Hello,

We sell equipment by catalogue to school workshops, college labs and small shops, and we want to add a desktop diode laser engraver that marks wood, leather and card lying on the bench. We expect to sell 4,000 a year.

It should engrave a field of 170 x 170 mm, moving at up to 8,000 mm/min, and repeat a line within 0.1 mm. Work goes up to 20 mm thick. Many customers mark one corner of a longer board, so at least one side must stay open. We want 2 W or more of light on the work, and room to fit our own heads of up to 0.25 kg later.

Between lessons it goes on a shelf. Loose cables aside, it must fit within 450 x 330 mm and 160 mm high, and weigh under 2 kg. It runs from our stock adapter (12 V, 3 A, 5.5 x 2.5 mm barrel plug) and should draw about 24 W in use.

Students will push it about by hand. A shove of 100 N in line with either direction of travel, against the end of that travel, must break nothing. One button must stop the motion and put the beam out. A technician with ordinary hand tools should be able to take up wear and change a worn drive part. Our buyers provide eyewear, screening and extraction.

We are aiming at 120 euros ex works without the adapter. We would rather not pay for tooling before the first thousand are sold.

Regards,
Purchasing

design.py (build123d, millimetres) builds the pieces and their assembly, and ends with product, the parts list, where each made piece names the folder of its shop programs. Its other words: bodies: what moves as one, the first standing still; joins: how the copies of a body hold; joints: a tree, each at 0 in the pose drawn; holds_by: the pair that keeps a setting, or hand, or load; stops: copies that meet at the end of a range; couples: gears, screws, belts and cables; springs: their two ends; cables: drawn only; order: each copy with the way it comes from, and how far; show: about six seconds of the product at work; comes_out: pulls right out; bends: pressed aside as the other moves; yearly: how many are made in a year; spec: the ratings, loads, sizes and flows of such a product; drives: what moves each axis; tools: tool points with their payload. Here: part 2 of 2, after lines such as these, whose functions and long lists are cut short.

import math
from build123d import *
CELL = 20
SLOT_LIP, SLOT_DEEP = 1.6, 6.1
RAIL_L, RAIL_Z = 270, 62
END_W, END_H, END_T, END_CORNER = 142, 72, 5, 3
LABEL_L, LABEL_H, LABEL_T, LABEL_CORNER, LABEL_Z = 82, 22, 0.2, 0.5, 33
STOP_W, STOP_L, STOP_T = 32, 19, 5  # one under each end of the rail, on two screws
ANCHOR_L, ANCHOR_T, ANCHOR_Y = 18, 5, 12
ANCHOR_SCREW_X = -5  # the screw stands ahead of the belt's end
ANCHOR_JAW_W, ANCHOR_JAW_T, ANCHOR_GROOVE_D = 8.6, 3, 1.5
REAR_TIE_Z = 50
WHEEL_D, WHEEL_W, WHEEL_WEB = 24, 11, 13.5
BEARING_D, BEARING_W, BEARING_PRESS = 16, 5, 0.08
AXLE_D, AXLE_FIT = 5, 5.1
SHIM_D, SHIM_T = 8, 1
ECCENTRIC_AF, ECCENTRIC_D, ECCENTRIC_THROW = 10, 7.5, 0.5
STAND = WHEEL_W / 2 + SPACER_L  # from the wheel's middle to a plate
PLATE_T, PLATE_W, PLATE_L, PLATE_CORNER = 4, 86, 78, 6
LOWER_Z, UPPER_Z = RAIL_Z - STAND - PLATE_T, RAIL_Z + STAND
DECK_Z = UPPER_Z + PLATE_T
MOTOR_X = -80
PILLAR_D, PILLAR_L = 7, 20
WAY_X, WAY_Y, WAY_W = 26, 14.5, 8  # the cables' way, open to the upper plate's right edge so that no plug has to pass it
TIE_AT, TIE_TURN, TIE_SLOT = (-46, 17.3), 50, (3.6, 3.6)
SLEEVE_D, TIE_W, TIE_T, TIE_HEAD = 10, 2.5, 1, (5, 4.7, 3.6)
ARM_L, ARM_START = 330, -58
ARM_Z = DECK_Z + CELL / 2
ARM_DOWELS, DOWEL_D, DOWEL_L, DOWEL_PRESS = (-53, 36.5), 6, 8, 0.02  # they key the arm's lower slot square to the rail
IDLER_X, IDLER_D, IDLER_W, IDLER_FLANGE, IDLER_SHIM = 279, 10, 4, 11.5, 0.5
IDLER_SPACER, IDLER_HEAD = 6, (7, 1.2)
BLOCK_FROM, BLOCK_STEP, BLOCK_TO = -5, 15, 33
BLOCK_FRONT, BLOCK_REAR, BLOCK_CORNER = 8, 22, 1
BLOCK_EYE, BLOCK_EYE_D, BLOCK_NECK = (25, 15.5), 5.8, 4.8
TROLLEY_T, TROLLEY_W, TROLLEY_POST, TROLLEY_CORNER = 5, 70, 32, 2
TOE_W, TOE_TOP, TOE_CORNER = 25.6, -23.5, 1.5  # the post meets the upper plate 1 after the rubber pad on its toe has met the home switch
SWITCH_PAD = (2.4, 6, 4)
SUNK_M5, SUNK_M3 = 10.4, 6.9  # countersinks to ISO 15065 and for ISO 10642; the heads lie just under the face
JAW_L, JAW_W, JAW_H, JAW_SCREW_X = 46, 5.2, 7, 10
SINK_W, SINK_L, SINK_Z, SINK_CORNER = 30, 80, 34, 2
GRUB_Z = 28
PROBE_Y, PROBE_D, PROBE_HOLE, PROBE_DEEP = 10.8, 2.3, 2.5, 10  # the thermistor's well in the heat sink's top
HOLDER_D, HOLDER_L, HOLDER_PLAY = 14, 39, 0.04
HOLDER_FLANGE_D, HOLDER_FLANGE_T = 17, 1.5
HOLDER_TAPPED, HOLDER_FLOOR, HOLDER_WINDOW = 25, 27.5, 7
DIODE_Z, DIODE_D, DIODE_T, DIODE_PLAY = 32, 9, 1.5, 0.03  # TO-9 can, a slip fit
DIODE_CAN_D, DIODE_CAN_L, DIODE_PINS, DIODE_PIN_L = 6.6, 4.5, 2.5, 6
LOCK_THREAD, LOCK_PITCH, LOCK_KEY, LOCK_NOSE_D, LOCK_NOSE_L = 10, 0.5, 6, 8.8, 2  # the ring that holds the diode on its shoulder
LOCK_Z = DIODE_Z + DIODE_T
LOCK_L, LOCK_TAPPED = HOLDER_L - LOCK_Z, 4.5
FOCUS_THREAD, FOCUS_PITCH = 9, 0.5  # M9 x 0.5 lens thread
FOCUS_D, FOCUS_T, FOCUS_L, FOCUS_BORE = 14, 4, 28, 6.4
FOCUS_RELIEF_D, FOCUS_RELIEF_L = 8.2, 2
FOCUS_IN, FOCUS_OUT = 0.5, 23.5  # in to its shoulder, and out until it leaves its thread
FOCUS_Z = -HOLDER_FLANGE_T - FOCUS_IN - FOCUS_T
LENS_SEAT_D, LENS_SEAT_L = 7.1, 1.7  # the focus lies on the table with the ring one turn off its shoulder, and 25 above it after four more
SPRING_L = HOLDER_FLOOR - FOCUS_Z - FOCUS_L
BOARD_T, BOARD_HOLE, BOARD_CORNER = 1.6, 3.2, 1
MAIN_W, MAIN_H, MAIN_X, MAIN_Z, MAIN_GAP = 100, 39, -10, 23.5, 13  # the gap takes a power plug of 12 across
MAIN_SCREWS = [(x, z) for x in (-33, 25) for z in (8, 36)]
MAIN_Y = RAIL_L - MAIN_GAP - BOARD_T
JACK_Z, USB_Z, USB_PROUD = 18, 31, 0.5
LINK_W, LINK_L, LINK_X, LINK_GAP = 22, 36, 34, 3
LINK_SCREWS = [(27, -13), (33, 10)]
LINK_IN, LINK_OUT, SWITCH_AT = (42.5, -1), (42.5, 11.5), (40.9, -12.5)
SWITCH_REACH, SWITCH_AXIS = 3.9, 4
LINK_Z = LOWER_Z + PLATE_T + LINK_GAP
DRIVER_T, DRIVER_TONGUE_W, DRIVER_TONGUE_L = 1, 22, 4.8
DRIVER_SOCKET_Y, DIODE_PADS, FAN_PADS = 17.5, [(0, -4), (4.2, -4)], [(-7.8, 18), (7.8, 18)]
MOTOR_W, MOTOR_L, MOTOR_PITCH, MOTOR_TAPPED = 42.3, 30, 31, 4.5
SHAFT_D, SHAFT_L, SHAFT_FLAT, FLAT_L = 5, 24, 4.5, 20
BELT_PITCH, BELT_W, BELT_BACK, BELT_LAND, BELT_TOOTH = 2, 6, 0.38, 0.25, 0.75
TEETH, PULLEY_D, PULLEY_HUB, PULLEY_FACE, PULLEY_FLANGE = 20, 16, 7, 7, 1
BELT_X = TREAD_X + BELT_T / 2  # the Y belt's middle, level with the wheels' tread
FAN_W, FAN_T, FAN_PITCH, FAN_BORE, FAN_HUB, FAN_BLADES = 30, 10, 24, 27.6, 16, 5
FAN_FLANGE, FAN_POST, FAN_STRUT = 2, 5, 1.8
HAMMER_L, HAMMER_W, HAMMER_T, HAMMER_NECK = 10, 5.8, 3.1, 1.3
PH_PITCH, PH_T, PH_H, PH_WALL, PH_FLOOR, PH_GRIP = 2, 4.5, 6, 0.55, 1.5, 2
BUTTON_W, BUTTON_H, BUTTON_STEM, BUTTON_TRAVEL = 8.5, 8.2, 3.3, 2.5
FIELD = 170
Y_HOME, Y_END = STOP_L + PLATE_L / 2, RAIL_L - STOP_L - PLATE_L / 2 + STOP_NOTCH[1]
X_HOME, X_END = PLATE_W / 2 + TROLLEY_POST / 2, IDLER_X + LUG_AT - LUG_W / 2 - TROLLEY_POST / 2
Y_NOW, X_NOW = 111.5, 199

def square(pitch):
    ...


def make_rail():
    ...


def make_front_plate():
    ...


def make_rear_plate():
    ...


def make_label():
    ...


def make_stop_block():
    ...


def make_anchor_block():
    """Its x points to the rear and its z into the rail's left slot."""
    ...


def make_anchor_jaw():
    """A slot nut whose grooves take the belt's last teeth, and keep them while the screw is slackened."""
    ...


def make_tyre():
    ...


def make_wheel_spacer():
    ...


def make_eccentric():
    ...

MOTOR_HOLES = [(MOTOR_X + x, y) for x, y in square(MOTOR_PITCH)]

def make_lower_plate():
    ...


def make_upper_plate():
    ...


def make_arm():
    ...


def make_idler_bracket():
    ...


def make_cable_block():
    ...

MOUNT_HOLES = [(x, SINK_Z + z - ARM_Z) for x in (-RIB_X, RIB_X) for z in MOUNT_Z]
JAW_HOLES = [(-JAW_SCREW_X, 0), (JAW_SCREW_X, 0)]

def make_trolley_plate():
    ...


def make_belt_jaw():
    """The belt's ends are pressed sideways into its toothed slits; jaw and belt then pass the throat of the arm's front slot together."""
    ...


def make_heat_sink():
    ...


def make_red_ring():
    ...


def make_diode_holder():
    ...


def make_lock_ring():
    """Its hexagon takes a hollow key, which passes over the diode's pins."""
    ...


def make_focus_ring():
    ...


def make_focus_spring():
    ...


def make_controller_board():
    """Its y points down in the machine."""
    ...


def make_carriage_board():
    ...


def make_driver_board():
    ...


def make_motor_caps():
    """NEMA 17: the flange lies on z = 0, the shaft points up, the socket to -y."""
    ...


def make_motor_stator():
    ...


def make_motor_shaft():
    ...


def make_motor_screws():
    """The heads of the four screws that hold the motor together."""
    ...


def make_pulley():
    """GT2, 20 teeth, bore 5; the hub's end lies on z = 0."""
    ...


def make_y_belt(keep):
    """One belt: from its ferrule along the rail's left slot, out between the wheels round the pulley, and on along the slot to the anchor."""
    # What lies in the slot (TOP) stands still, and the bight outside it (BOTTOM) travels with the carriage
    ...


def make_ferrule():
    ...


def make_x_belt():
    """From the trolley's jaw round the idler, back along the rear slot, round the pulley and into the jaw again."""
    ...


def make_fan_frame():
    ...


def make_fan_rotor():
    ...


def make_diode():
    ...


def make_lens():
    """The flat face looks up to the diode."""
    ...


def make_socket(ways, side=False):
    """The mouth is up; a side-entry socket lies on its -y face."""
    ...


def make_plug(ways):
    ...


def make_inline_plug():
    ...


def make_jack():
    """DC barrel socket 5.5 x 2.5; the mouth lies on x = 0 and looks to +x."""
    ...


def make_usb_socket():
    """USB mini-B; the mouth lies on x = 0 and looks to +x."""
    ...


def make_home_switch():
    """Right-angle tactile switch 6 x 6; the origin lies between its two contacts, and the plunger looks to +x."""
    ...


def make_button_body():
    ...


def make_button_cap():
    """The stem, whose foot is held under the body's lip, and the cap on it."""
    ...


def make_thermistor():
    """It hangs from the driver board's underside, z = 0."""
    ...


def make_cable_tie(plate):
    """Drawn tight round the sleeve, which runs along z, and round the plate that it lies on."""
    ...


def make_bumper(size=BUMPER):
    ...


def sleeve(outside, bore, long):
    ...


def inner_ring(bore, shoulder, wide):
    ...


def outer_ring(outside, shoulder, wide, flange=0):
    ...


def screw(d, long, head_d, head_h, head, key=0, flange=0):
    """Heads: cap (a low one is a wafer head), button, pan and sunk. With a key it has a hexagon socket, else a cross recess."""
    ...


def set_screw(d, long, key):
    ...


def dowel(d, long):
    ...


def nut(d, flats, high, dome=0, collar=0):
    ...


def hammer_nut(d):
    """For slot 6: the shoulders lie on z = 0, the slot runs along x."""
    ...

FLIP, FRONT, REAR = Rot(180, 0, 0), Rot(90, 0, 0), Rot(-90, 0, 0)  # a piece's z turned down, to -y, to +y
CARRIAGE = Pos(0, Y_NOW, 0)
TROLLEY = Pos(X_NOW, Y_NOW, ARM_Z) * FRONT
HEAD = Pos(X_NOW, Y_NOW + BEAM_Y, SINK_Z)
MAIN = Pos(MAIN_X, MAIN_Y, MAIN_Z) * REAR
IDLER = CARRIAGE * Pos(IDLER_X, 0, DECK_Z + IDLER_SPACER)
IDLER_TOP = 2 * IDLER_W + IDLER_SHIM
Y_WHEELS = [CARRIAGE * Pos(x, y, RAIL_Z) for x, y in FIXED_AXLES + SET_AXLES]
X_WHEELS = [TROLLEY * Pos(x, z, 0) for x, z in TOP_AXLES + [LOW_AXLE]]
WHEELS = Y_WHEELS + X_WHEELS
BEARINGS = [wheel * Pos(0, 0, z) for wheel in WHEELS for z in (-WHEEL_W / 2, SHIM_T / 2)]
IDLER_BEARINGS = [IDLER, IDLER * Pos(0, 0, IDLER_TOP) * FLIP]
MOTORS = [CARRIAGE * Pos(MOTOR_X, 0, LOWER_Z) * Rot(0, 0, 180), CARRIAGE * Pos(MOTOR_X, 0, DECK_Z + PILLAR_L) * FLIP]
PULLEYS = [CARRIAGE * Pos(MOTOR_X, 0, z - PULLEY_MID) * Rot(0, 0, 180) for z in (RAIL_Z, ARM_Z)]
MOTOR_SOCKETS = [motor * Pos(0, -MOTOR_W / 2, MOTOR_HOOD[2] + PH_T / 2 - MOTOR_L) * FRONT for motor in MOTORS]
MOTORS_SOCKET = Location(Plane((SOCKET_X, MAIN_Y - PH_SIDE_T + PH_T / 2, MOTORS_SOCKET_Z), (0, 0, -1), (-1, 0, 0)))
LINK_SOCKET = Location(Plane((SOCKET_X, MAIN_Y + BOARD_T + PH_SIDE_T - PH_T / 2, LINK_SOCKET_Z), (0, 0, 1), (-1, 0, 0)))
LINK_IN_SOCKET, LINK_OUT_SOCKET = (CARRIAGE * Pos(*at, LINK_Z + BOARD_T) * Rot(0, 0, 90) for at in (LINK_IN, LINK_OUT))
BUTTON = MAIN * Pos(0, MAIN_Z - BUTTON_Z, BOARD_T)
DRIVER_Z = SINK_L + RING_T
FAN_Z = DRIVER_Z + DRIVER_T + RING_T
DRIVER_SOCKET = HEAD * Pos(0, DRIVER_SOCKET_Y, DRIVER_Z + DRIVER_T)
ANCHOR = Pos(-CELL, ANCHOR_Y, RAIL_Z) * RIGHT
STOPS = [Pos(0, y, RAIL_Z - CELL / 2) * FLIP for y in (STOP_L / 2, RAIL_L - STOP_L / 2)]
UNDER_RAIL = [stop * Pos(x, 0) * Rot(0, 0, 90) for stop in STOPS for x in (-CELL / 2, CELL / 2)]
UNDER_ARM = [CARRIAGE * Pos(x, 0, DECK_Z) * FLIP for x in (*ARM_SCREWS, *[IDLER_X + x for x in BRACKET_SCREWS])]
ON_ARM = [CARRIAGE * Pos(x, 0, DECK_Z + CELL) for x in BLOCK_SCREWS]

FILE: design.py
INLINE = CARRIAGE * Location((-125.5, 73, 124), (0, 0, 50))
SLEEVE_TIE = ((SLEEVE_D - END_W) / 2, RAIL_L - SLEEVE_D / 2, REAR_TIE_Z)
CARRIAGE_TIE = CARRIAGE * Pos(*TIE_AT, DECK_Z + SLEEVE_D / 2) * Rot(0, 0, TIE_TURN) * FRONT

if __name__ == "__main__":
    tyre, spacer, eccentric, ring, stop_block = make_tyre(), make_wheel_spacer(), make_eccentric(), make_red_ring(), make_stop_block()
    inner, outer, shim = inner_ring(AXLE_D, 7.6, BEARING_W), outer_ring(BEARING_D, 7.6, BEARING_W), sleeve(SHIM_D, AXLE_FIT, SHIM_T)
    idler_inner, idler_outer = inner_ring(3, 5.2, IDLER_W), outer_ring(IDLER_D, 5.2, IDLER_W, IDLER_FLANGE)
    caps, stator, shaft, case_screws, pulley = make_motor_caps(), make_motor_stator(), make_motor_shaft(), make_motor_screws(), make_pulley()
    socket_4, socket_6, plug_4, plug_5, plug_6 = make_socket(4), make_socket(6), make_plug(4), make_plug(5), make_plug(6)
    end_screw, y_axle = screw(5, 16, 9.5, 2.75, "button", 3, 11.8), screw(5, 35, 9.5, 2.75, "button", 3, 11.8)
    x_axle, jaw_screw, pan_10 = screw(5, 28, 9.2, 2.5, "sunk"), screw(3, 8, 6.72, 1.86, "sunk", 2), screw(3, 10, 5.6, 2.4, "pan")
    slot_screw, stop_screw = (screw(4, long, 7.6, 2.2, "button", 2.5) for long in (8, 10))
    button_8, button_10, button_12, button_28 = (screw(3, long, 5.7, 1.65, "button", 2) for long in (8, 10, 12, 28))
    cap_22, cap_25 = (screw(3, long, 5.5, 3, "cap", 2.5) for long in (22, 25))
    grub, arm_dowel = set_screw(3, 5, 1.5), dowel(DOWEL_D, DOWEL_L)
    dome_nut, lock_nut, nut_m3, hammer_m4, hammer_m3 = nut(5, 8, 4, 10), nut(5, 8, 3.5, collar=5), nut(3, 5.5, 2.4), hammer_nut(4), hammer_nut(3)
    pillar, board_spacer, link_spacer, washer = sleeve(PILLAR_D, 3.2, PILLAR_L), sleeve(6, 3.2, MAIN_GAP), sleeve(6, 3.2, LINK_GAP), sleeve(7, 3.2, 0.5)
    assembly = Compound(children=[
        Location((0, 0, RAIL_Z), (-90, 0, 0)) * make_rail(),  # Rail-1
        FRONT * make_front_plate(),  # Front plate-1
        Pos(0, RAIL_L + END_T, 0) * FRONT * make_rear_plate(),  # Rear plate-1
        Pos(0, -END_T, LABEL_Z) * FRONT * make_label(),  # Warning label-1
        *[Pos(x, y, RAIL_Z) * turn * end_screw for y, turn in ((-END_T, FRONT), (RAIL_L + END_T, REAR)) for x in (-CELL / 2, CELL / 2)],  # End screw
        *[stop * stop_block for stop in STOPS],  # Stop block
        *[place * Pos(0, 0, STOP_T) * stop_screw for place in UNDER_RAIL],  # Stop screw
        *[place * Pos(0, 0, -SLOT_LIP) * hammer_m4 for place in [*UNDER_ARM, *UNDER_RAIL]],  # Hammer nut M4
        ANCHOR * Pos(0, 0, -ANCHOR_T) * make_anchor_block(),  # Anchor block-1
        ANCHOR * Pos(0, 0, SLOT_LIP + ANCHOR_JAW_T) * FLIP * make_anchor_jaw(),  # Anchor jaw-1
        ANCHOR * Pos(ANCHOR_SCREW_X, 0, -ANCHOR_T) * FLIP * button_10,  # Anchor screw-1
        Pos(BELT_X, RAIL_L + END_T, RAIL_Z) * REAR * make_ferrule(),  # Belt ferrule-1
        Pos(0, 0, RAIL_Z) * make_y_belt(Keep.TOP),  # Y belt-1
        Pos(0, 0, RAIL_Z) * make_y_belt(Keep.BOTTOM),  # Y belt bight-1
        MAIN * make_controller_board(),  # Controller board-1
        *[Pos(x, RAIL_L, z) * FRONT * board_spacer for x, z in MAIN_SCREWS],  # Controller spacer
        *[Pos(x, MAIN_Y, z) * FRONT * cap_25 for x, z in MAIN_SCREWS],  # Controller screw
        *[Pos(x, RAIL_L + END_T, z) * REAR * washer for x, z in MAIN_SCREWS],  # Controller washer
        *[Pos(x, RAIL_L + END_T + 0.5, z) * REAR * nut_m3 for x, z in MAIN_SCREWS],  # Controller nut
        MOTORS_SOCKET * make_socket(8, True),  # Motors socket-1
        MOTORS_SOCKET * make_plug(8),  # Motors plug-1
        LINK_SOCKET * make_socket(5, True),  # Loom socket-1
        MAIN * Pos(MAIN_W / 2, MAIN_Z - JACK_Z, BOARD_T) * make_jack(),  # Power socket-1
        MAIN * Pos(MAIN_W / 2 + USB_PROUD, MAIN_Z - USB_Z, BOARD_T) * make_usb_socket(),  # USB socket-1
        BUTTON * make_button_body(),  # Stop button body-1
        BUTTON * make_button_cap(),  # Stop button cap-1
        CARRIAGE * Pos(0, 0, LOWER_Z) * make_lower_plate(),  # Lower plate-1
        CARRIAGE * Pos(0, 0, UPPER_Z) * make_upper_plate(),  # Upper plate-1
        *[CARRIAGE * Pos(x, 0, UPPER_Z) * arm_dowel for x in ARM_DOWELS],  # Arm dowel
        *[wheel * tyre for wheel in WHEELS],  # Tyre
        *[place * inner for place in BEARINGS],  # Wheel bearing inner
        *[place * outer for place in BEARINGS],  # Wheel bearing outer
        *[wheel * Pos(0, 0, -SHIM_T / 2) * shim for wheel in WHEELS],  # Wheel shim
        *[wheel * Pos(0, 0, WHEEL_W / 2) * spacer for wheel in WHEELS[:6]],  # Wheel spacer
        *[wheel * Pos(0, 0, -STAND) * spacer for wheel in Y_WHEELS[:2]],  # Wheel spacer
        *[wheel * Pos(0, ECCENTRIC_THROW, -STAND) * eccentric for wheel in Y_WHEELS[2:]],  # Eccentric
        X_WHEELS[2] * Pos(ECCENTRIC_THROW, 0, STAND) * Rot(0, 0, 90) * FLIP * eccentric,  # Eccentric-3
        *[wheel * Pos(0, 0, -STAND - PLATE_T) * FLIP * y_axle for wheel in Y_WHEELS],  # Carriage axle screw
        *[wheel * Pos(0, 0, STAND + PLATE_T) * dome_nut for wheel in Y_WHEELS],  # Dome nut
        *[motor * caps for motor in MOTORS],  # Motor caps
        *[motor * stator for motor in MOTORS],  # Motor stator
        *[motor * shaft for motor in MOTORS],  # Motor shaft
        *[motor * case_screws for motor in MOTORS],  # Motor case screws
        *[place * socket_6 for place in MOTOR_SOCKETS],  # Motor socket
        *[place * plug_6 for place in MOTOR_SOCKETS],  # Motor plug
        *[place * pulley for place in PULLEYS],  # Pulley
        *[place * Pos(0, 0, PULLEY_HUB / 2) * turn * Pos(0, 0, tip + 5) * grub for place in PULLEYS for turn, tip in ((REAR, SHAFT_FLAT - SHAFT_D / 2), (Rot(0, 90, 0), SHAFT_D / 2))],  # Pulley set screw
        *[CARRIAGE * Pos(x, y, LOWER_Z + PLATE_T) * button_8 for x, y in MOTOR_HOLES],  # Y motor screw
        *[CARRIAGE * Pos(x, y, DECK_Z) * pillar for x, y in MOTOR_HOLES],  # Motor spacer
        *[CARRIAGE * Pos(x, y, UPPER_Z) * FLIP * button_28 for x, y in MOTOR_HOLES],  # X motor screw
        CARRIAGE * Pos(LINK_X, 0, LINK_Z) * make_carriage_board(),  # Carriage board-1
        *[CARRIAGE * Pos(x, y, LINK_Z - LINK_GAP) * link_spacer for x, y in LINK_SCREWS],  # Carriage board spacer
        *[CARRIAGE * Pos(x, y, LOWER_Z) * FLIP * button_12 for x, y in LINK_SCREWS],  # Carriage board screw
        *[CARRIAGE * Pos(x, y, LINK_Z + BOARD_T) * nut_m3 for x, y in LINK_SCREWS],  # Carriage board nut
        LINK_IN_SOCKET * make_socket(5),  # Carriage socket-1
        *[place * plug_5 for place in (LINK_SOCKET, LINK_IN_SOCKET)],  # Loom plug
        *[place * socket_4 for place in (LINK_OUT_SOCKET, DRIVER_SOCKET)],  # Head socket
        *[place * plug_4 for place in (LINK_OUT_SOCKET, DRIVER_SOCKET)],  # Head plug
        CARRIAGE * Pos(*SWITCH_AT, LINK_Z + BOARD_T) * make_home_switch(),  # Home switch-1
        INLINE * make_inline_plug(),  # Inline plug-1
        Location(SLEEVE_TIE, (0, 0, 180)) * make_cable_tie(END_T),  # Sleeve tie-1
        CARRIAGE_TIE * make_cable_tie(PLATE_T),  # Carriage tie-1
        CARRIAGE * Location((ARM_START, 0, ARM_Z), (0, 90, 0)) * make_arm(),  # Arm-1
        *[place * Pos(0, 0, PLATE_T) * slot_screw for place in UNDER_ARM],  # Slot screw
        CARRIAGE * Pos(IDLER_X, 0, UPPER_Z) * make_idler_bracket(),  # Idler bracket-1
        IDLER * Pos(0, 0, -IDLER_SPACER) * sleeve(6, 3.2, IDLER_SPACER),  # Idler spacer-1
        *[place * idler_inner for place in IDLER_BEARINGS],  # Idler bearing inner
        *[place * idler_outer for place in IDLER_BEARINGS],  # Idler bearing outer
        IDLER * Pos(0, 0, IDLER_W) * sleeve(6, 3, IDLER_SHIM),  # Idler shim-1
        IDLER * Pos(0, 0, IDLER_TOP) * screw(3, 18, *IDLER_HEAD, "cap"),  # Idler screw-1
        CARRIAGE * Pos(0, 0, ARM_Z) * make_x_belt(),  # X belt-1
        CARRIAGE * Pos(0, 0, DECK_Z + CELL) * make_cable_block(),  # Cable block-1
        CARRIAGE * Pos(BLOCK_STEP, -BLOCK_FRONT / 2, DECK_Z + CELL + END_T / 2) * make_bumper(),  # Bumper-1
        *[place * Pos(0, 0, END_T) * pan_10 for place in ON_ARM],  # Block screw
        *[place * Pos(0, 0, -SLOT_LIP) * hammer_m3 for place in ON_ARM],  # Hammer nut M3
        TROLLEY * Pos(0, 0, STAND) * make_trolley_plate(),  # Trolley plate-1
        *[wheel * Pos(0, 0, STAND + TROLLEY_T + 2.5 - (SUNK_M5 - AXLE_D) / 2) * x_axle for wheel in X_WHEELS[:2]],  # Top axle screw
        X_WHEELS[2] * Pos(0, 0, STAND + TROLLEY_T) * screw(5, 30, 9.5, 2.75, "button", 3, 11.8),  # Low axle screw-1
        *[wheel * Pos(0, 0, -WHEEL_W / 2) * FLIP * lock_nut for wheel in X_WHEELS],  # Axle nut
        TROLLEY * Location((-TOE_W / 2, LINK_Z + BOARD_T + SWITCH_AXIS - ARM_Z, STAND + SWITCH_PAD[2] / 2), (0, 0, 180)) * make_bumper(SWITCH_PAD),  # Switch pad-1
        Pos(X_NOW, Y_NOW - STAND, ARM_Z - JAW_W / 2) * make_belt_jaw(),  # Belt jaw-1
        *[TROLLEY * Pos(x, z, STAND + TROLLEY_T + 1.86 - (SUNK_M3 - 3) / 2) * jaw_screw for x, z in JAW_HOLES],  # Jaw screw
        *[TROLLEY * Pos(x, z, STAND) * FLIP * button_10 for x, z in MOUNT_HOLES],  # Head screw
        HEAD * make_heat_sink(),  # Heat sink-1
        *[HEAD * Pos(0, 0, z) * ring for z in (SINK_L, DRIVER_Z + DRIVER_T)],  # Red ring
        HEAD * Pos(0, 0, DRIVER_Z) * make_driver_board(),  # Driver board-1
        HEAD * Pos(0, PROBE_Y, DRIVER_Z) * make_thermistor(),  # Thermistor-1
        HEAD * Pos(0, 0, FAN_Z) * make_fan_frame(),  # Fan frame-1
        HEAD * Pos(0, 0, FAN_Z) * make_fan_rotor(),  # Fan rotor-1
        *[HEAD * Pos(x, y, FAN_Z + FAN_T) * cap_22 for x, y in square(FAN_PITCH)],  # Fan screw
        HEAD * make_diode_holder(),  # Diode holder-1
        HEAD * Pos(0, HOLDER_D / 2 - HOLDER_PLAY / 2 + 5, GRUB_Z) * REAR * grub,  # Holder set screw-1
        HEAD * Pos(0, 0, DIODE_Z) * make_diode(),  # Laser diode-1
        HEAD * Pos(0, 0, LOCK_Z) * make_lock_ring(),  # Lock ring-1
        HEAD * Pos(0, 0, HOLDER_FLOOR - SPRING_L) * make_focus_spring(),  # Focus spring-1
        HEAD * Pos(0, 0, FOCUS_Z) * make_focus_ring(),  # Focus ring-1
        HEAD * Pos(0, 0, FOCUS_Z + FOCUS_L - LENS_SEAT_L) * make_lens(),  # Lens-1
    ])


# ---------------------------------------------------------------- the product

def copies(name, *numbers):
    return [f"{name}-{n}" for n in numbers]


def point(place, x=0, y=0, z=0):
    return [round(v, 3) for v in (place * Pos(x, y, z)).position]


def way(place, x=0, y=0, z=1):
    return [round(b - a, 3) for a, b in zip(point(place), point(place, x, y, z))]


def thread(male, d, pitch, start, end):
    return {"male": male, "d": d, "pitch": pitch, "from": list(start), "to": list(end)}


def made(folder, material, finish, **more):
    return {"folder": folder, "material": material, "finish": finish, **more}


def bought(name, material, finish, grams, **more):
    return {"bought": name, "material": material, "finish": finish, "grams": grams, **more}


def steel(name):
    return {"bought": name, "finish": "zinc steel"}


def flanged(long):
    return bought(f"flanged button head socket screw M5x{long}", "steel 10.9", "zinc steel", round(2 + 0.13 * long, 1), threads=[thread(True, 5, 0.8, (0, 0, 0), (0, 0, -long))])


def hammer(d, pitch):
    return bought(f"hammer nut for profile 20, slot 6, M{d}, steel", "mild steel", "zinc steel", 1.2, threads=[thread(False, d, pitch, (0, 0, HAMMER_NECK), (0, 0, -HAMMER_T))])


def jst(name, ways):
    return bought(f"JST PH {name}, {ways} ways, 2 A", "PA66", "white plastic", 0.08 * ways)


def put(names, source=None, travel=30, **more):
    step = {"put": [names] if isinstance(names, str) else list(names), **more}
    return {**step, "from": list(source), "travel": travel} if source else step


def group(name, *steps):
    return {"group": name, "steps": list(steps)}


def wheel_group(n):
    axis, (a, b) = way(WHEELS[n - 1]), (2 * n - 1, 2 * n)
    return group(f"wheel {n}", put(f"Tyre-{n}"), put([f"Wheel bearing outer-{a}", f"Wheel bearing inner-{a}"], [-v for v in axis], 10),
                 put(f"Wheel shim-{n}", axis, 10), put([f"Wheel bearing outer-{b}", f"Wheel bearing inner-{b}"], axis, 10))


def motor_unit(n):
    return [f"Motor {part}-{n}" for part in ("caps", "stator", "shaft", "case screws", "socket")]


def wheel_body(n):
    return [f"Tyre-{n}", *copies("Wheel bearing outer", 2 * n - 1, 2 * n)]


MOTOR_NAME = "NEMA stepper motor 17, 42 x 30, D shaft 5, 0.2 N m, 1 A, with PH socket"
FAN_NAME = "fan 30 x 30 x 10 with brushless motor, 12 V 0.8 W, 7 m3/h"
Y_BELT_NAME = "timing belt round-tooth 2 mm, 6 wide, open, 372 long"
BUTTON_NAME = "PCB latching push switch 8.5 x 8.5, self-locking, 0.5 A, with a tall round cap of 10"
TIE_NAME = "black nylon tie, 2.5 wide, 80 N"
BEARING_NAME = "ball bearing 625-2RS, 5 x 16 x 5, with rubber seals"
IDLER_NAME = "flanged ball bearing F623ZZ, 3 x 10 x 4"
ANODISED, ACRYLIC, BOARD = "#1c1d20 anodised aluminium", "black plastic", "black solder mask"
PX, NX, PY, NY, PZ, NZ = (1, 0, 0), (-1, 0, 0), (0, 1, 0), (0, -1, 0), (0, 0, 1), (0, 0, -1)
FOUR = (1, 2, 3, 4)
PLUG_END = PH_H + PH_GRIP
BELT_PULL, BELT_PEAK, SPEED = 16, 26, 133  # N at the belt, of 31 at the holding torque: running, and from rest; mm/s


def cable(d, finish, *stations):
    return {"d": d, "finish": finish, "through": [[body, [round(v, 2) for v in at], list(heading)] for body, at, heading in stations]}


def fixed(at, heading):
    return "frame", at, heading


def riding(at, heading):
    return "carriage", point(CARRIAGE, *at), heading


def on_head(at, heading):
    return "trolley", point(HEAD, *at), heading


def mouth(body, socket, leaving, along=0):
    """Where the wires meet a plug."""
    return body, point(socket, along, 0, PLUG_END), way(socket, z=1 if leaving else -1)


def core(n):
    """One of the flat lead's five cores: through the sleeve, along the upper plate behind the arm and down to the carriage board."""
    y, z = WAY_Y + n * CORE_PITCH, DECK_Z + CORE_PITCH / 2
    return cable(CORE_PITCH, "black rubber", mouth("frame", LINK_SOCKET, True, n * PH_PITCH), fixed((-69, 264, 49), (0.1, 0.3, 0.9)), *LOOM[2:], riding((-26, y, z), PX),
                 riding((WAY_X - 3, y, z), PX), riding((WAY_X + 5, y - 0.5, UPPER_Z), (0.6, -0.5, -0.7)), riding((WAY_X + 9.5, y - 8.5, UPPER_Z - 2.5), (0.4, -0.9, 0.1)),
                 mouth("carriage", LINK_IN_SOCKET, False, n * PH_PITCH))


CORE_PITCH = 1.3
HEAD_CORES = (("red", -1.5), ("black", -0.5), ("yellow", 0.5), ("green", 1.5))
# The loom leaves the carriage above the rear plate's top edge, and at the far end of Y its bow swings out over that plate; its leads lie loose in the sleeve and bend to R9
LOOM = [fixed((*SLEEVE_TIE[:2], REAR_TIE_Z - 4), PZ), fixed(SLEEVE_TIE, PZ), fixed((-66, 262, 68), (0, -0.3, 0.95)), riding((-81, 122, 118), (-0.55, -0.6, 0.6)),
        riding((-94, 65, 127), (0.3, -0.9, -0.35)), *[("carriage", point(CARRIAGE_TIE, z=z), way(CARRIAGE_TIE)) for z in (0, TIE_W)]]
ARCH = [riding((38, WAY_Y, UPPER_Z - 1), (-0.45, 0.1, 0.9)), riding((*BLOCK_EYE, DECK_Z + CELL + END_T / 2), PZ), riding((41, 18, 132), (0.75, 0.2, 0.6)),
        riding((71, 27, 148), (0.7, 0.55, 0.45)), on_head((-74, 77, 145), (0.96, 0.1, 0.25)), on_head((-23, 46, 142), (0.6, -0.7, -0.35)),
        on_head((-9, 26, 130), (0.45, -0.55, -0.7)), on_head((-3, 19, 116), (0.25, -0.25, -0.93))]
PIN_END = DIODE_Z + DIODE_T + DIODE_PIN_L
HOME = {"x": X_HOME - X_NOW, "y": Y_HOME - Y_NOW}
JOB = [(0, 0, 1.2), (FIELD, FIELD, 1.5), (40, FIELD, 1.1), (40, 90, 0.8), (130, 80, 0.8), (40, 70, 0.8), (130, 60, 0.8)]

product = {
    "name": "Cantilever diode laser engraver, 170 x 170",
    "yearly": 4000,
    "pieces": {
        "Rail": made("rail", "aluminium 6063-T6", ANODISED),
        "Arm": made("arm", "aluminium 6063-T6", ANODISED),
        "Front plate": made("front_plate", "acrylic", ACRYLIC),
        "Rear plate": made("rear_plate", "acrylic", ACRYLIC),
        "Warning label": made("label", "PET", "#e0b818 plastic"),
        "Stop block": made("stop_block", "aluminium 5052-H32", ANODISED),
        "Anchor block": made("anchor_block", "aluminium 6061-T6", ANODISED),
        "Anchor jaw": made("anchor_jaw", "free-cutting steel 11SMnPb30", "zinc steel"),
        "Cable block": made("cable_block", "acrylic", ACRYLIC),
        "Lower plate": made("lower_plate", "aluminium 5052-H32", ANODISED),
        "Upper plate": made("upper_plate", "aluminium 5052-H32", ANODISED),
        "Trolley plate": made("trolley_plate", "aluminium 5052-H32", ANODISED),
        "Idler bracket": made("idler_bracket", "aluminium 5052-H32", ANODISED),
        "Tyre": made("tyre", "acetal (POM)", "black plastic"),
        "Wheel spacer": made("wheel_spacer", "aluminium 6061-T6", "aluminium"),
        "Eccentric": made("eccentric", "brass C360", "brass"),
        "Belt jaw": made("belt_jaw", "free-cutting steel 11SMnPb30", "zinc steel"),
        "Heat sink": made("heat_sink", "aluminium 6063-T6", ANODISED),
        "Red ring": made("red_ring", "acrylic", "#c8283c plastic"),
        "Diode holder": made("diode_holder", "brass C360", "brass", threads=[thread(False, FOCUS_THREAD, FOCUS_PITCH, (0, 0, -HOLDER_FLANGE_T), (0, 0, HOLDER_TAPPED)),
                                                                             thread(False, LOCK_THREAD, LOCK_PITCH, (0, 0, HOLDER_L), (0, 0, HOLDER_L - LOCK_TAPPED))]),
        "Lock ring": made("lock_ring", "brass C360", "brass", threads=[thread(True, LOCK_THREAD, LOCK_PITCH, (0, 0, LOCK_NOSE_L), (0, 0, LOCK_L))]),
        "Focus ring": made("focus_ring", "brass C360", "brass", threads=[thread(True, FOCUS_THREAD, FOCUS_PITCH, (0, 0, FOCUS_T + FOCUS_RELIEF_L), (0, 0, FOCUS_L))]),
        "Focus spring": made("focus_spring", "stainless steel 304", "stainless steel"),
        "Controller board": made("controller_board", "FR4", BOARD),
        "Carriage board": made("carriage_board", "FR4", BOARD),
        "Driver board": made("driver_board", "FR4", "white solder mask"),
        "Motor caps": bought(MOTOR_NAME, "die-cast aluminium", "black paint", 48, threads=[thread(False, 3, 0.5, (x, y, 0), (x, y, -MOTOR_TAPPED)) for x, y in square(MOTOR_PITCH)]),
        "Motor stator": bought(MOTOR_NAME, "laminated steel", "#4a4a4c paint", 130),
        "Motor shaft": bought(MOTOR_NAME, "stainless steel 303", "ground steel", 8),
        "Motor case screws": bought(MOTOR_NAME, "steel", "zinc steel", 1.2),
        "Motor socket": bought(MOTOR_NAME, "PA66", "white plastic", 0.5),
        "Pulley": bought("timing pulley GT2, 20 teeth, 6 mm belt, bore 5", "aluminium 6061", "aluminium", 6,
                         threads=[thread(False, 3, 0.5, (x * SHAFT_D / 2, y * SHAFT_D / 2, PULLEY_HUB / 2), (x * PULLEY_D / 2, y * PULLEY_D / 2, PULLEY_HUB / 2)) for x, y in ((1, 0), (0, 1))]),
        "Y belt": bought(Y_BELT_NAME, "rubber", "black rubber", 1.6, flexible=True),
        "Y belt bight": bought(Y_BELT_NAME, "rubber", "black rubber", 1.2, flexible=True),
        "Belt ferrule": bought("brass crimp ferrule for a 6 mm timing belt", "brass", "brass", 1.3),
        "X belt": bought("timing belt round-tooth 2 mm, 6 wide, open, 731 long", "rubber", "black rubber", 5.5, flexible=True),
        "Wheel bearing inner": bought(BEARING_NAME, "bearing steel", "ground steel", 1.1),
        "Wheel bearing outer": bought(BEARING_NAME, "bearing steel", "ground steel", 3.9),
        "Wheel shim": bought("shim ring 5 x 8 x 1, steel", "steel", "steel", 0.2),
        "Idler bearing inner": bought(IDLER_NAME, "bearing steel", "ground steel", 0.4),
        "Idler bearing outer": bought(IDLER_NAME, "bearing steel", "ground steel", 1.4),
        "Idler shim": bought("shim ring 3 x 6 x 0.5, steel, DIN 988", "steel", "steel", 0.1),
        "Idler spacer": bought("aluminium round spacer M3 x 6, plain, outside 6", "aluminium", "aluminium", 0.3),
        "Fan frame": bought(FAN_NAME, "pbt, glass-filled", "black plastic", 5),
        "Fan rotor": bought(FAN_NAME, "pbt, glass-filled", "#26282c plastic", 3.6),
        "Laser diode": bought("laser diode 450 nm, TO-9 can, 4.5 V 2.2 A, 3.3 W of light", "copper", "gold", 1.5),
        "Lens": bought("moulded glass aspheric lens 7 mm, f 8 mm, coated for 450 nm", "glass", "clear", 0.25),
        "Bumper": bought("self-adhesive rubber bumper 6 x 4 x 2", "rubber", "white rubber", 0.05),
        "Switch pad": bought("self-adhesive rubber bumper 6 x 4 x 2.4, 35 Shore A", "rubber", "black rubber", 0.06),
        "Thermistor": bought("NTC thermistor 10k, epoxy probe 2.3 x 10, with two leads", "epoxy", "black plastic", 0.1),
        "Stop button body": bought(BUTTON_NAME, "PA66", "black plastic", 0.97),
        "Stop button cap": bought(BUTTON_NAME, "POM", "#c8201e plastic", 0.8),
        "Sleeve tie": bought(TIE_NAME, "PA66", "black plastic", 0.2, flexible=True),
        "Carriage tie": bought(TIE_NAME, "PA66", "black plastic", 0.2, flexible=True),
        "Motors socket": jst("side-entry socket", 8),
        "Motors plug": jst("plug", 8),
        "Loom socket": jst("side-entry socket", 5),
        "Carriage socket": jst("socket", 5),
        "Loom plug": jst("plug", 5),
        "Head socket": jst("socket", 4),
        "Head plug": jst("plug", 4),
        "Motor plug": jst("plug", 6),
        "Inline plug": jst("in-line plug and socket", 4),
        "Power socket": bought("DC-005 power jack for a 5.5 x 2.5 plug, right-angle, 5 A", "pbt", "black plastic", 1.8),
        "USB socket": bought("USB mini-B socket, for boards", "brass", "nickel", 0.7),
        "Home switch": bought("tactile switch 6 x 6, right-angle, through-hole, 1.6 N", "PA66", "dark grey plastic", 0.4),
        "Motor spacer": bought("round spacer M3 x 20, bore 3.2, outside 7, nylon", "PA6", "white plastic", 0.7),
        "Controller spacer": bought("round spacer M3 x 13, bore 3.2, outside 6, nylon", "PA6", "white plastic", 0.3),
        "Carriage board spacer": bought("round spacer M3 x 3, bore 3.2, outside 6, nylon", "PA6", "white plastic", 0.1),
        "End screw": flanged(16),
        "Carriage axle screw": flanged(35),
        "Low axle screw": flanged(30),
        "Top axle screw": bought("countersunk screw with cross recess M5x28, DIN 965", "steel 4.8", "zinc steel", 4, threads=[thread(True, 5, 0.8, (0, 0, -2.5), (0, 0, -28))]),
        "Dome nut": {"bought": "DIN1587 M5", "finish": "chrome"},
        "Axle nut": bought("low nylon-insert lock nut M5, DIN 985", "steel 8", "zinc steel", 1.1, threads=[thread(False, 5, 0.8, (0, 0, 0), (0, 0, 5))]),
        "Hammer nut M4": hammer(4, 0.7),
        "Hammer nut M3": hammer(3, 0.5),
        "Anchor screw": steel("ISO7380 M3x10"),
        "Stop screw": steel("ISO7380 M4x10"),
        "Arm dowel": {"bought": "ISO2338 6x8", "finish": "ground steel"},
        "Slot screw": steel("ISO7380 M4x8"),
        "Controller screw": steel("ISO4762 M3x25"),
        "Controller washer": steel("ISO7089 M3"),
        "Controller nut": steel("ISO4032 M3"),
        "Pulley set screw": {"bought": "ISO4026 M3x5", "finish": "blackened steel"},
        "Holder set screw": {"bought": "ISO4026 M3x5", "finish": "blackened steel"},
        "Y motor screw": steel("ISO7380 M3x8"),
        "X motor screw": steel("ISO7380 M3x28"),
        "Carriage board screw": steel("ISO7380 M3x12"),
        "Carriage board nut": steel("ISO4032 M3"),
        "Idler screw": bought("wafer head screw with cross recess M3x18, head 7 x 1.2", "steel 8.8", "zinc steel", 1.1, threads=[thread(True, 3, 0.5, (0, 0, 0), (0, 0, -18))]),
        "Block screw": steel("ISO7045 M3x10"),
        "Jaw screw": steel("ISO10642 M3x8"),
        "Head screw": steel("ISO7380 M3x10"),
        "Fan screw": steel("ISO4762 M3x22"),
    },
    "bodies": {
        "frame": ["Rail-1"],
        "carriage": [  # the X belt keeps its way on the arm, but runs along it with the trolley
            "Lower plate-1", "Upper plate-1", "Arm-1", "Idler bracket-1", "Idler spacer-1", "Idler shim-1", "Idler screw-1", "X belt-1", "Y belt bight-1", "Cable block-1", "Bumper-1",
            "Carriage board-1", "Carriage socket-1", "Loom plug-2", "Head socket-1", "Head plug-1", "Home switch-1", "Inline plug-1", "Carriage tie-1", *copies("Arm dowel", 1, 2),
            *copies("Wheel bearing inner", *range(1, 9)), *copies("Wheel spacer", *FOUR, 7, 8), *copies("Hammer nut M4", *FOUR),
            *[c for name in ("Wheel shim", "Carriage axle screw", "Dome nut", "Y motor screw", "X motor screw", "Motor spacer", "Slot screw") for c in copies(name, *FOUR)],
            *[c for name in ("Eccentric", "Motor caps", "Motor stator", "Motor case screws", "Motor socket", "Motor plug", "Carriage board spacer", "Carriage board screw",
                             "Carriage board nut", "Idler bearing inner", "Block screw", "Hammer nut M3") for c in copies(name, 1, 2)]],
        "trolley": [
            "Trolley plate-1", "Switch pad-1", "Low axle screw-1", "Eccentric-3", "Belt jaw-1", "Heat sink-1", "Driver board-1", "Thermistor-1", "Fan frame-1", "Diode holder-1",
            "Holder set screw-1", "Laser diode-1", "Lock ring-1", "Focus spring-1", "Head socket-2", "Head plug-2",
            *copies("Wheel bearing inner", *range(9, 15)), *copies("Wheel shim", 5, 6, 7), *copies("Wheel spacer", 5, 6), *copies("Top axle screw", 1, 2),
            *copies("Axle nut", 1, 2, 3), *copies("Jaw screw", 1, 2), *copies("Head screw", *FOUR), *copies("Red ring", 1, 2), *copies("Fan screw", *FOUR)],
        "y rotor": ["Motor shaft-1", "Pulley-1", *copies("Pulley set screw", 1, 2)],
        "x rotor": ["Motor shaft-2", "Pulley-2", *copies("Pulley set screw", 3, 4)],
        "idler": copies("Idler bearing outer", 1, 2),
        **{f"wheel {n}": wheel_body(n) for n in range(1, 8)},
        "fan": ["Fan rotor-1"],
        "focus": ["Focus ring-1", "Lens-1"],
        "stop button": ["Stop button cap-1"],
    },

    "joins": [
        # The dome nuts, the idler's screw and the pulleys' set screws also take threadlocker, and the diode, its holder and the thermistor heat paste
        ["Warning label-1", "Front plate-1", "glue"], ["Bumper-1", "Cable block-1", "glue"], ["Switch pad-1", "Trolley plate-1", "glue"], ["Lens-1", "Focus ring-1", "glue"],
        *[[c, "Upper plate-1", "press"] for c in copies("Arm dowel", 1, 2)], ["Belt ferrule-1", "Y belt-1", "crimp"],
        *[[f"Wheel bearing outer-{n}", f"Tyre-{(n + 1) // 2}", "press"] for n in range(1, 15)],
        *[[c, "Controller board-1", "solder"] for c in ("Motors socket-1", "Loom socket-1", "Power socket-1", "USB socket-1", "Stop button body-1")],
        *[[c, "Carriage board-1", "solder"] for c in ("Carriage socket-1", "Head socket-1", "Home switch-1")],
        *[[c, "Driver board-1", "solder"] for c in ("Head socket-2", "Thermistor-1")],
        # A plug holds by its contacts and two nubs, and is pulled by hand
        *[[plug, socket, "press"] for plug, socket in (("Motors plug-1", "Motors socket-1"), ("Loom plug-1", "Loom socket-1"), ("Loom plug-2", "Carriage socket-1"),
                                                        *[(f"{name} plug-{n}", f"{name} socket-{n}") for name in ("Head", "Motor") for n in (1, 2)])],
    ],
    "joints": [
        {"name": "y", "type": "slide", "on": "frame", "moves": "carriage", "at": [0, Y_NOW, RAIL_Z], "axis": PY, "range": [Y_HOME - Y_NOW, Y_END - Y_NOW]},
        {"name": "x", "type": "slide", "on": "carriage", "moves": "trolley", "at": [X_NOW, Y_NOW, ARM_Z], "axis": PX, "range": [X_HOME - X_NOW, X_END - X_NOW]},
        {"name": "focus", "type": "screw", "on": "trolley", "moves": "focus", "at": point(HEAD), "axis": PZ, "pitch": FOCUS_PITCH,
         "range": [-360 * FOCUS_OUT / FOCUS_PITCH, 360 * FOCUS_IN / FOCUS_PITCH], "holds_by": ["Focus spring-1", "Focus ring-1"], "comes_out": True},
        {"name": "y rotor", "type": "hinge", "on": "carriage", "moves": "y rotor", "at": [MOTOR_X, Y_NOW, RAIL_Z], "axis": PZ},
        {"name": "x rotor", "type": "hinge", "on": "carriage", "moves": "x rotor", "at": [MOTOR_X, Y_NOW, ARM_Z], "axis": PZ},
        {"name": "idler", "type": "hinge", "on": "carriage", "moves": "idler", "at": point(IDLER, z=IDLER_TOP / 2), "axis": PZ},
        *[{"name": f"wheel {n}", "type": "hinge", "on": "carriage" if n < 5 else "trolley", "moves": f"wheel {n}", "at": point(wheel), "axis": way(wheel)} for n, wheel in enumerate(WHEELS, 1)],
        {"name": "fan", "type": "hinge", "on": "trolley", "moves": "fan", "at": point(HEAD, z=FAN_Z + FAN_T / 2), "axis": PZ},
        {"name": "stop button", "type": "slide", "on": "frame", "moves": "stop button", "at": point(BUTTON, z=BUTTON_H), "axis": NY, "range": [0, BUTTON_TRAVEL]},
    ],
    "stops": [
        {"joint": "y", "at": Y_HOME - Y_NOW, "between": ["Lower plate-1", "Stop block-1"]},
        {"joint": "y", "at": Y_END - Y_NOW, "between": ["Lower plate-1", "Stop block-2"]},
        {"joint": "x", "at": X_HOME - X_NOW, "between": ["Trolley plate-1", "Upper plate-1"]},
        {"joint": "x", "at": X_END - X_NOW, "between": ["Trolley plate-1", "Idler bracket-1"]},
        {"joint": "focus", "at": 360 * FOCUS_IN / FOCUS_PITCH, "between": ["Focus ring-1", "Diode holder-1"]},
        *[{"joint": "stop button", "at": at, "between": ["Stop button cap-1", "Stop button body-1"]} for at in (0, BUTTON_TRAVEL)],
    ],
    "couples": [
        {"follows": "y rotor", "drive": "y", "ratio": 360 / (TEETH * BELT_PITCH), "between": ["Pulley-1", "Y belt-1"], "belt": "Y belt bight-1"},
        {"follows": "x rotor", "drive": "x", "ratio": 360 / (TEETH * BELT_PITCH), "between": ["Pulley-2", "Belt jaw-1"], "belt": "X belt-1"},
        {"follows": "idler", "drive": "x rotor", "between": ["Idler bearing outer-1", "Pulley-2"], "belt": "X belt-1"},
        *[{"follows": f"wheel {n}", "drive": "y" if n < 5 else "x", "between": [f"Tyre-{n}", "Rail-1" if n < 5 else "Arm-1"], "friction": True} for n in range(1, 8)],
    ],
    "bends": [["Switch pad-1", "Home switch-1"]],  # the switch's plunger takes the first 0.25 and the pad the rest
    "springs": [{"copy": "Focus spring-1", "from": ["trolley", point(HEAD, z=HOLDER_FLOOR)], "to": ["focus", point(HEAD, z=FOCUS_Z + FOCUS_L)]}],
    "drives": [
        {"joint": "y", "by": ["Motor caps-1", "Motor shaft-1"], "rated": BELT_PULL, "peak": BELT_PEAK, "speed": SPEED},
        {"joint": "x", "by": ["Motor caps-2", "Motor shaft-2"], "rated": BELT_PULL, "peak": BELT_PEAK, "speed": SPEED},
        {"joint": "fan", "by": ["Fan frame-1", "Fan rotor-1"], "rated": 0.0003, "peak": 0.0006, "speed": 51000},
    ],
    "tools": [{"on": "Trolley plate-1", "at": point(HEAD, z=FOCUS_Z), "payload_kg": 0.05}],
    # Supply: an outside adapter, 12 V 3 A, feeds the power socket; behind a 3 A resettable fuse and the main transistor lie both motor drivers, the head's power switch and a converter to 3.3 V 0.5 A.
    # Stop button: it latches, and its break contact opens the main transistor, which cuts both drives and the head without the processor.
    # Y motor, X motor: a TMC2226 each, 1 A a phase, by the two four-core leads from the 8-way plug. Y homes by stalling against the front stop block.
    # Flat lead to the carriage board: switched 12 V 1.1 A behind a quick 1.5 A fuse, ground, PWM, head temperature, X home switch. Head cable: the first four of these.
    # Laser diode: step-down current source in the head, 4.5 V 2.05 A, by two wires in the heat sink's bore. Fan: 12 V 0.07 A from the same board.
    # A lamp in the red ring glows while the head has power. The thermistor sits in the heat sink and is soldered to the driver board.
    # At a knock or a hot head the processor opens the head's power switch; if it hangs, its watchdog resets it and pull-downs put the beam out. There is no brake or encoder.
    "cables": [
        cable(SLEEVE_D, "black plastic", *LOOM),  # braided sleeve
        cable(3, "black rubber", mouth("frame", MOTORS_SOCKET, True, 2 * PH_PITCH), fixed((-72, 255, 26), (-0.2, 0.3, 0.9)), *LOOM[1:5], riding((-81, 37, 93), (0.2, -0.1, -1)),
              riding((-80, 46, 30), (0, -0.5, -0.85)), mouth("carriage", MOTOR_SOCKETS[0], False)),
        cable(3, "black rubber", mouth("frame", MOTORS_SOCKET, True, -2 * PH_PITCH), fixed((-73, 259, 34), (0, 0.6, 0.8)), *LOOM[1:4], riding((-95, 58, 120), (-0.1, -0.9, -0.4)),
              riding((-118, 50, 119), (-0.8, 0.6, 0.1)), ("carriage", point(INLINE), way(INLINE, 1, 0, 0)), riding((-105, 69, 128), (0.6, -0.8, 0.1)), mouth("carriage", MOTOR_SOCKETS[1], False)),
        *[core(n) for n in range(-2, 3)],
        cable(5.5, "black rubber", *ARCH),
        cable(6.5, "black plastic", *ARCH[-2:]),  # shrink sleeve
        *[cable(1.4, f"{colour} plastic", mouth("carriage", LINK_OUT_SOCKET, True, n * PH_PITCH), ARCH[0]) for colour, n in HEAD_CORES],
        *[cable(1.4, f"{colour} plastic", ARCH[-1], mouth("trolley", DRIVER_SOCKET, False, n * PH_PITCH)) for colour, n in HEAD_CORES],
        *[cable(1.2, f"{colour} plastic", on_head((side * DIODE_PINS / 2, 0, PIN_END), PZ), on_head((*pad, DRIVER_Z), PZ)) for colour, side, pad in zip(("red", "black"), (-1, 1), DIODE_PADS)],
        *[cable(0.8, f"{colour} plastic", on_head((x, FAN_W / 2, FAN_Z + FAN_FLANGE / 2), PY), on_head((x, y, DRIVER_Z + DRIVER_T), NZ)) for colour, (x, y) in zip(("red", "black"), FAN_PADS)],
    ],
    "order": [
        *[wheel_group(n) for n in range(1, 8)],
        group("lens barrel", put("Focus ring-1"), put("Lens-1", PZ, 10)),
        group("holder", put("Diode holder-1"), put("Laser diode-1", PZ, 15), put("Lock ring-1", PZ, 15), put("Focus spring-1", NZ, 35), put("@lens barrel", NZ, 30)),
        group("driver", put("Driver board-1"), put("Head socket-2", PZ, 10), put("Thermistor-1", NZ, 10)),
        group("head", put("Heat sink-1"), put("@holder", NZ, 50), put("Holder set screw-1", PY, 15), put("Red ring-1", PZ, 10), put("@driver", PZ, 20),
              put("Red ring-2", PZ, 15), put(["Fan frame-1", "Fan rotor-1"], PZ, 15), put(copies("Fan screw", *FOUR), PZ)),
        group("trolley", put("Trolley plate-1"), put("Switch pad-1", NX, 10), put([*copies("Top axle screw", 1, 2), "Low axle screw-1"], NY), put([*copies("Wheel spacer", 5, 6), "Eccentric-3"], PY),
              *[put(f"@wheel {n}", PY) for n in (5, 6, 7)], put(copies("Axle nut", 1, 2, 3), PY, 10)),
        group("idler", put("Idler bracket-1"), put("Idler spacer-1", PZ, 10), put(["Idler bearing outer-1", "Idler bearing inner-1"], PZ, 10), put("Idler shim-1", PZ, 10),
              put(["Idler bearing outer-2", "Idler bearing inner-2"], PZ, 10), put("Idler screw-1", PZ)),
        group("x motor", put(motor_unit(2)), put("Pulley-2", NZ), put("Pulley set screw-3", NY, 10), put("Pulley set screw-4", NX, 10)),
        group("upper plate", put("Upper plate-1"), put(copies("Arm dowel", 1, 2), PZ, 10)),
        group("arm", put("Arm-1"), put("Hammer nut M4-1", NX), put("Hammer nut M4-2", PX, 260), put("@upper plate", NZ), put(copies("Slot screw", 1, 2), NZ, 15),
              put(copies("Motor spacer", *FOUR), PZ), put("@x motor", PZ), put(copies("X motor screw", *FOUR), NZ, 35),
              put("Hammer nut M3-1", PX, 280), put("Hammer nut M3-2", PX, 270), put("Cable block-1", PZ), put(copies("Block screw", 1, 2), PZ, 15), put("Bumper-1", PX, 10),
              # The belt goes round the pulley and into the jaw while it is slack and the trolley is off; the idler enters its loop last, and tensions it
              put("Belt jaw-1", NY, 15), put("X belt-1", in_place="threaded"), put("@trolley", PX, 130), put(copies("Jaw screw", 1, 2), NY, 15),
              put("Hammer nut M4-3", PX), put("Hammer nut M4-4", PX), put("@idler", NZ, 25), put(copies("Slot screw", 3, 4), NZ, 15)),
        group("y motor", put(motor_unit(1)), put("Pulley-1", PZ), put("Pulley set screw-1", NY, 10), put("Pulley set screw-2", NX, 10)),
        group("carriage board", put("Carriage board-1"), put(["Carriage socket-1", "Head socket-1", "Home switch-1"], PZ, 10)),
        group("carriage", put("Lower plate-1"), put("@y motor", NZ), put(copies("Y motor screw", *FOUR), PZ, 15),
              put(copies("Carriage board spacer", 1, 2), PZ, 10), put("@carriage board", PZ, 15), put(copies("Carriage board screw", 1, 2), NZ, 15), put(copies("Carriage board nut", 1, 2), PZ, 10),
              put([*copies("Wheel spacer", 7, 8), *copies("Eccentric", 1, 2)], PZ, 15),
              put(copies("Carriage axle screw", *FOUR), NZ, 40), *[put(f"@wheel {n}", PZ, 35) for n in FOUR], put(copies("Wheel spacer", *FOUR), PZ, 20),
              put("@arm", PZ, 40), put(copies("Dome nut", *FOUR), PZ, 15)),
        group("controller", put("Controller board-1"), put("Motors socket-1", NY, 10), put(["Loom socket-1", "Power socket-1", "USB socket-1"], PY, 15),
              put(["Stop button body-1", "Stop button cap-1"], PY, 15)),
        group("rear end", put("Rear plate-1"), put(copies("Controller spacer", *FOUR), NY, 15), put("@controller", NY, 30), put(copies("Controller screw", *FOUR), NY),
              put(copies("Controller washer", *FOUR), PY, 10), put(copies("Controller nut", *FOUR), PY, 10)),
        put("Rail-1"), put("@carriage", NY, 170),
        put(copies("Hammer nut M4", 5, 6), NY, 20), put(copies("Hammer nut M4", 7, 8), PY, 20), put(copies("Stop block", 1, 2), NZ, 15), put(copies("Stop screw", *FOUR), NZ, 15),
        put("@rear end", PY, 40), put(copies("End screw", 3, 4), PY, 20),
        put("Anchor jaw-1", NY), put(["Y belt-1", "Y belt bight-1"], in_place="threaded"), put("Belt ferrule-1", PY, 10),  # the ferrule is crimped on before the belt is threaded from behind
        put("Anchor block-1", NX, 15), put("Anchor screw-1", NX, 15),
        put("Front plate-1", NY, 20), put(copies("End screw", 1, 2), NY, 20), put("Warning label-1", NY, 10),
        put("@head", NY, 40), put(copies("Head screw", *FOUR), PY, 15),
        put(["Loom plug-2", "Head plug-1"], path=[[0, 0, PH_H], [20, 0, 0]]),
        put("Head plug-2", PZ, 15), put(copies("Motor plug", 1, 2), PY, 10), put(["Motors plug-1", "Loom plug-1"], NX, 10), put("Inline plug-1", PZ, 10),
        put(["Sleeve tie-1", "Carriage tie-1"], in_place="tied"),
    ],
    "show": [
        {"light": True, "seconds": 0.3},
        *[{"move": {"x": HOME["x"] + x, "y": HOME["y"] + y, "fan": 1500 * n}, "seconds": seconds} for n, (x, y, seconds) in enumerate(JOB, 1)],
    ],
    "spec": {"grams": 1500, "volts": 12, "watts": 24,
             "loads": [{"on": "Idler bearing outer-1", "newtons": 66, "way": NX}, {"joint": "y", "newtons": 100}, {"joint": "x", "newtons": 100}]},
}
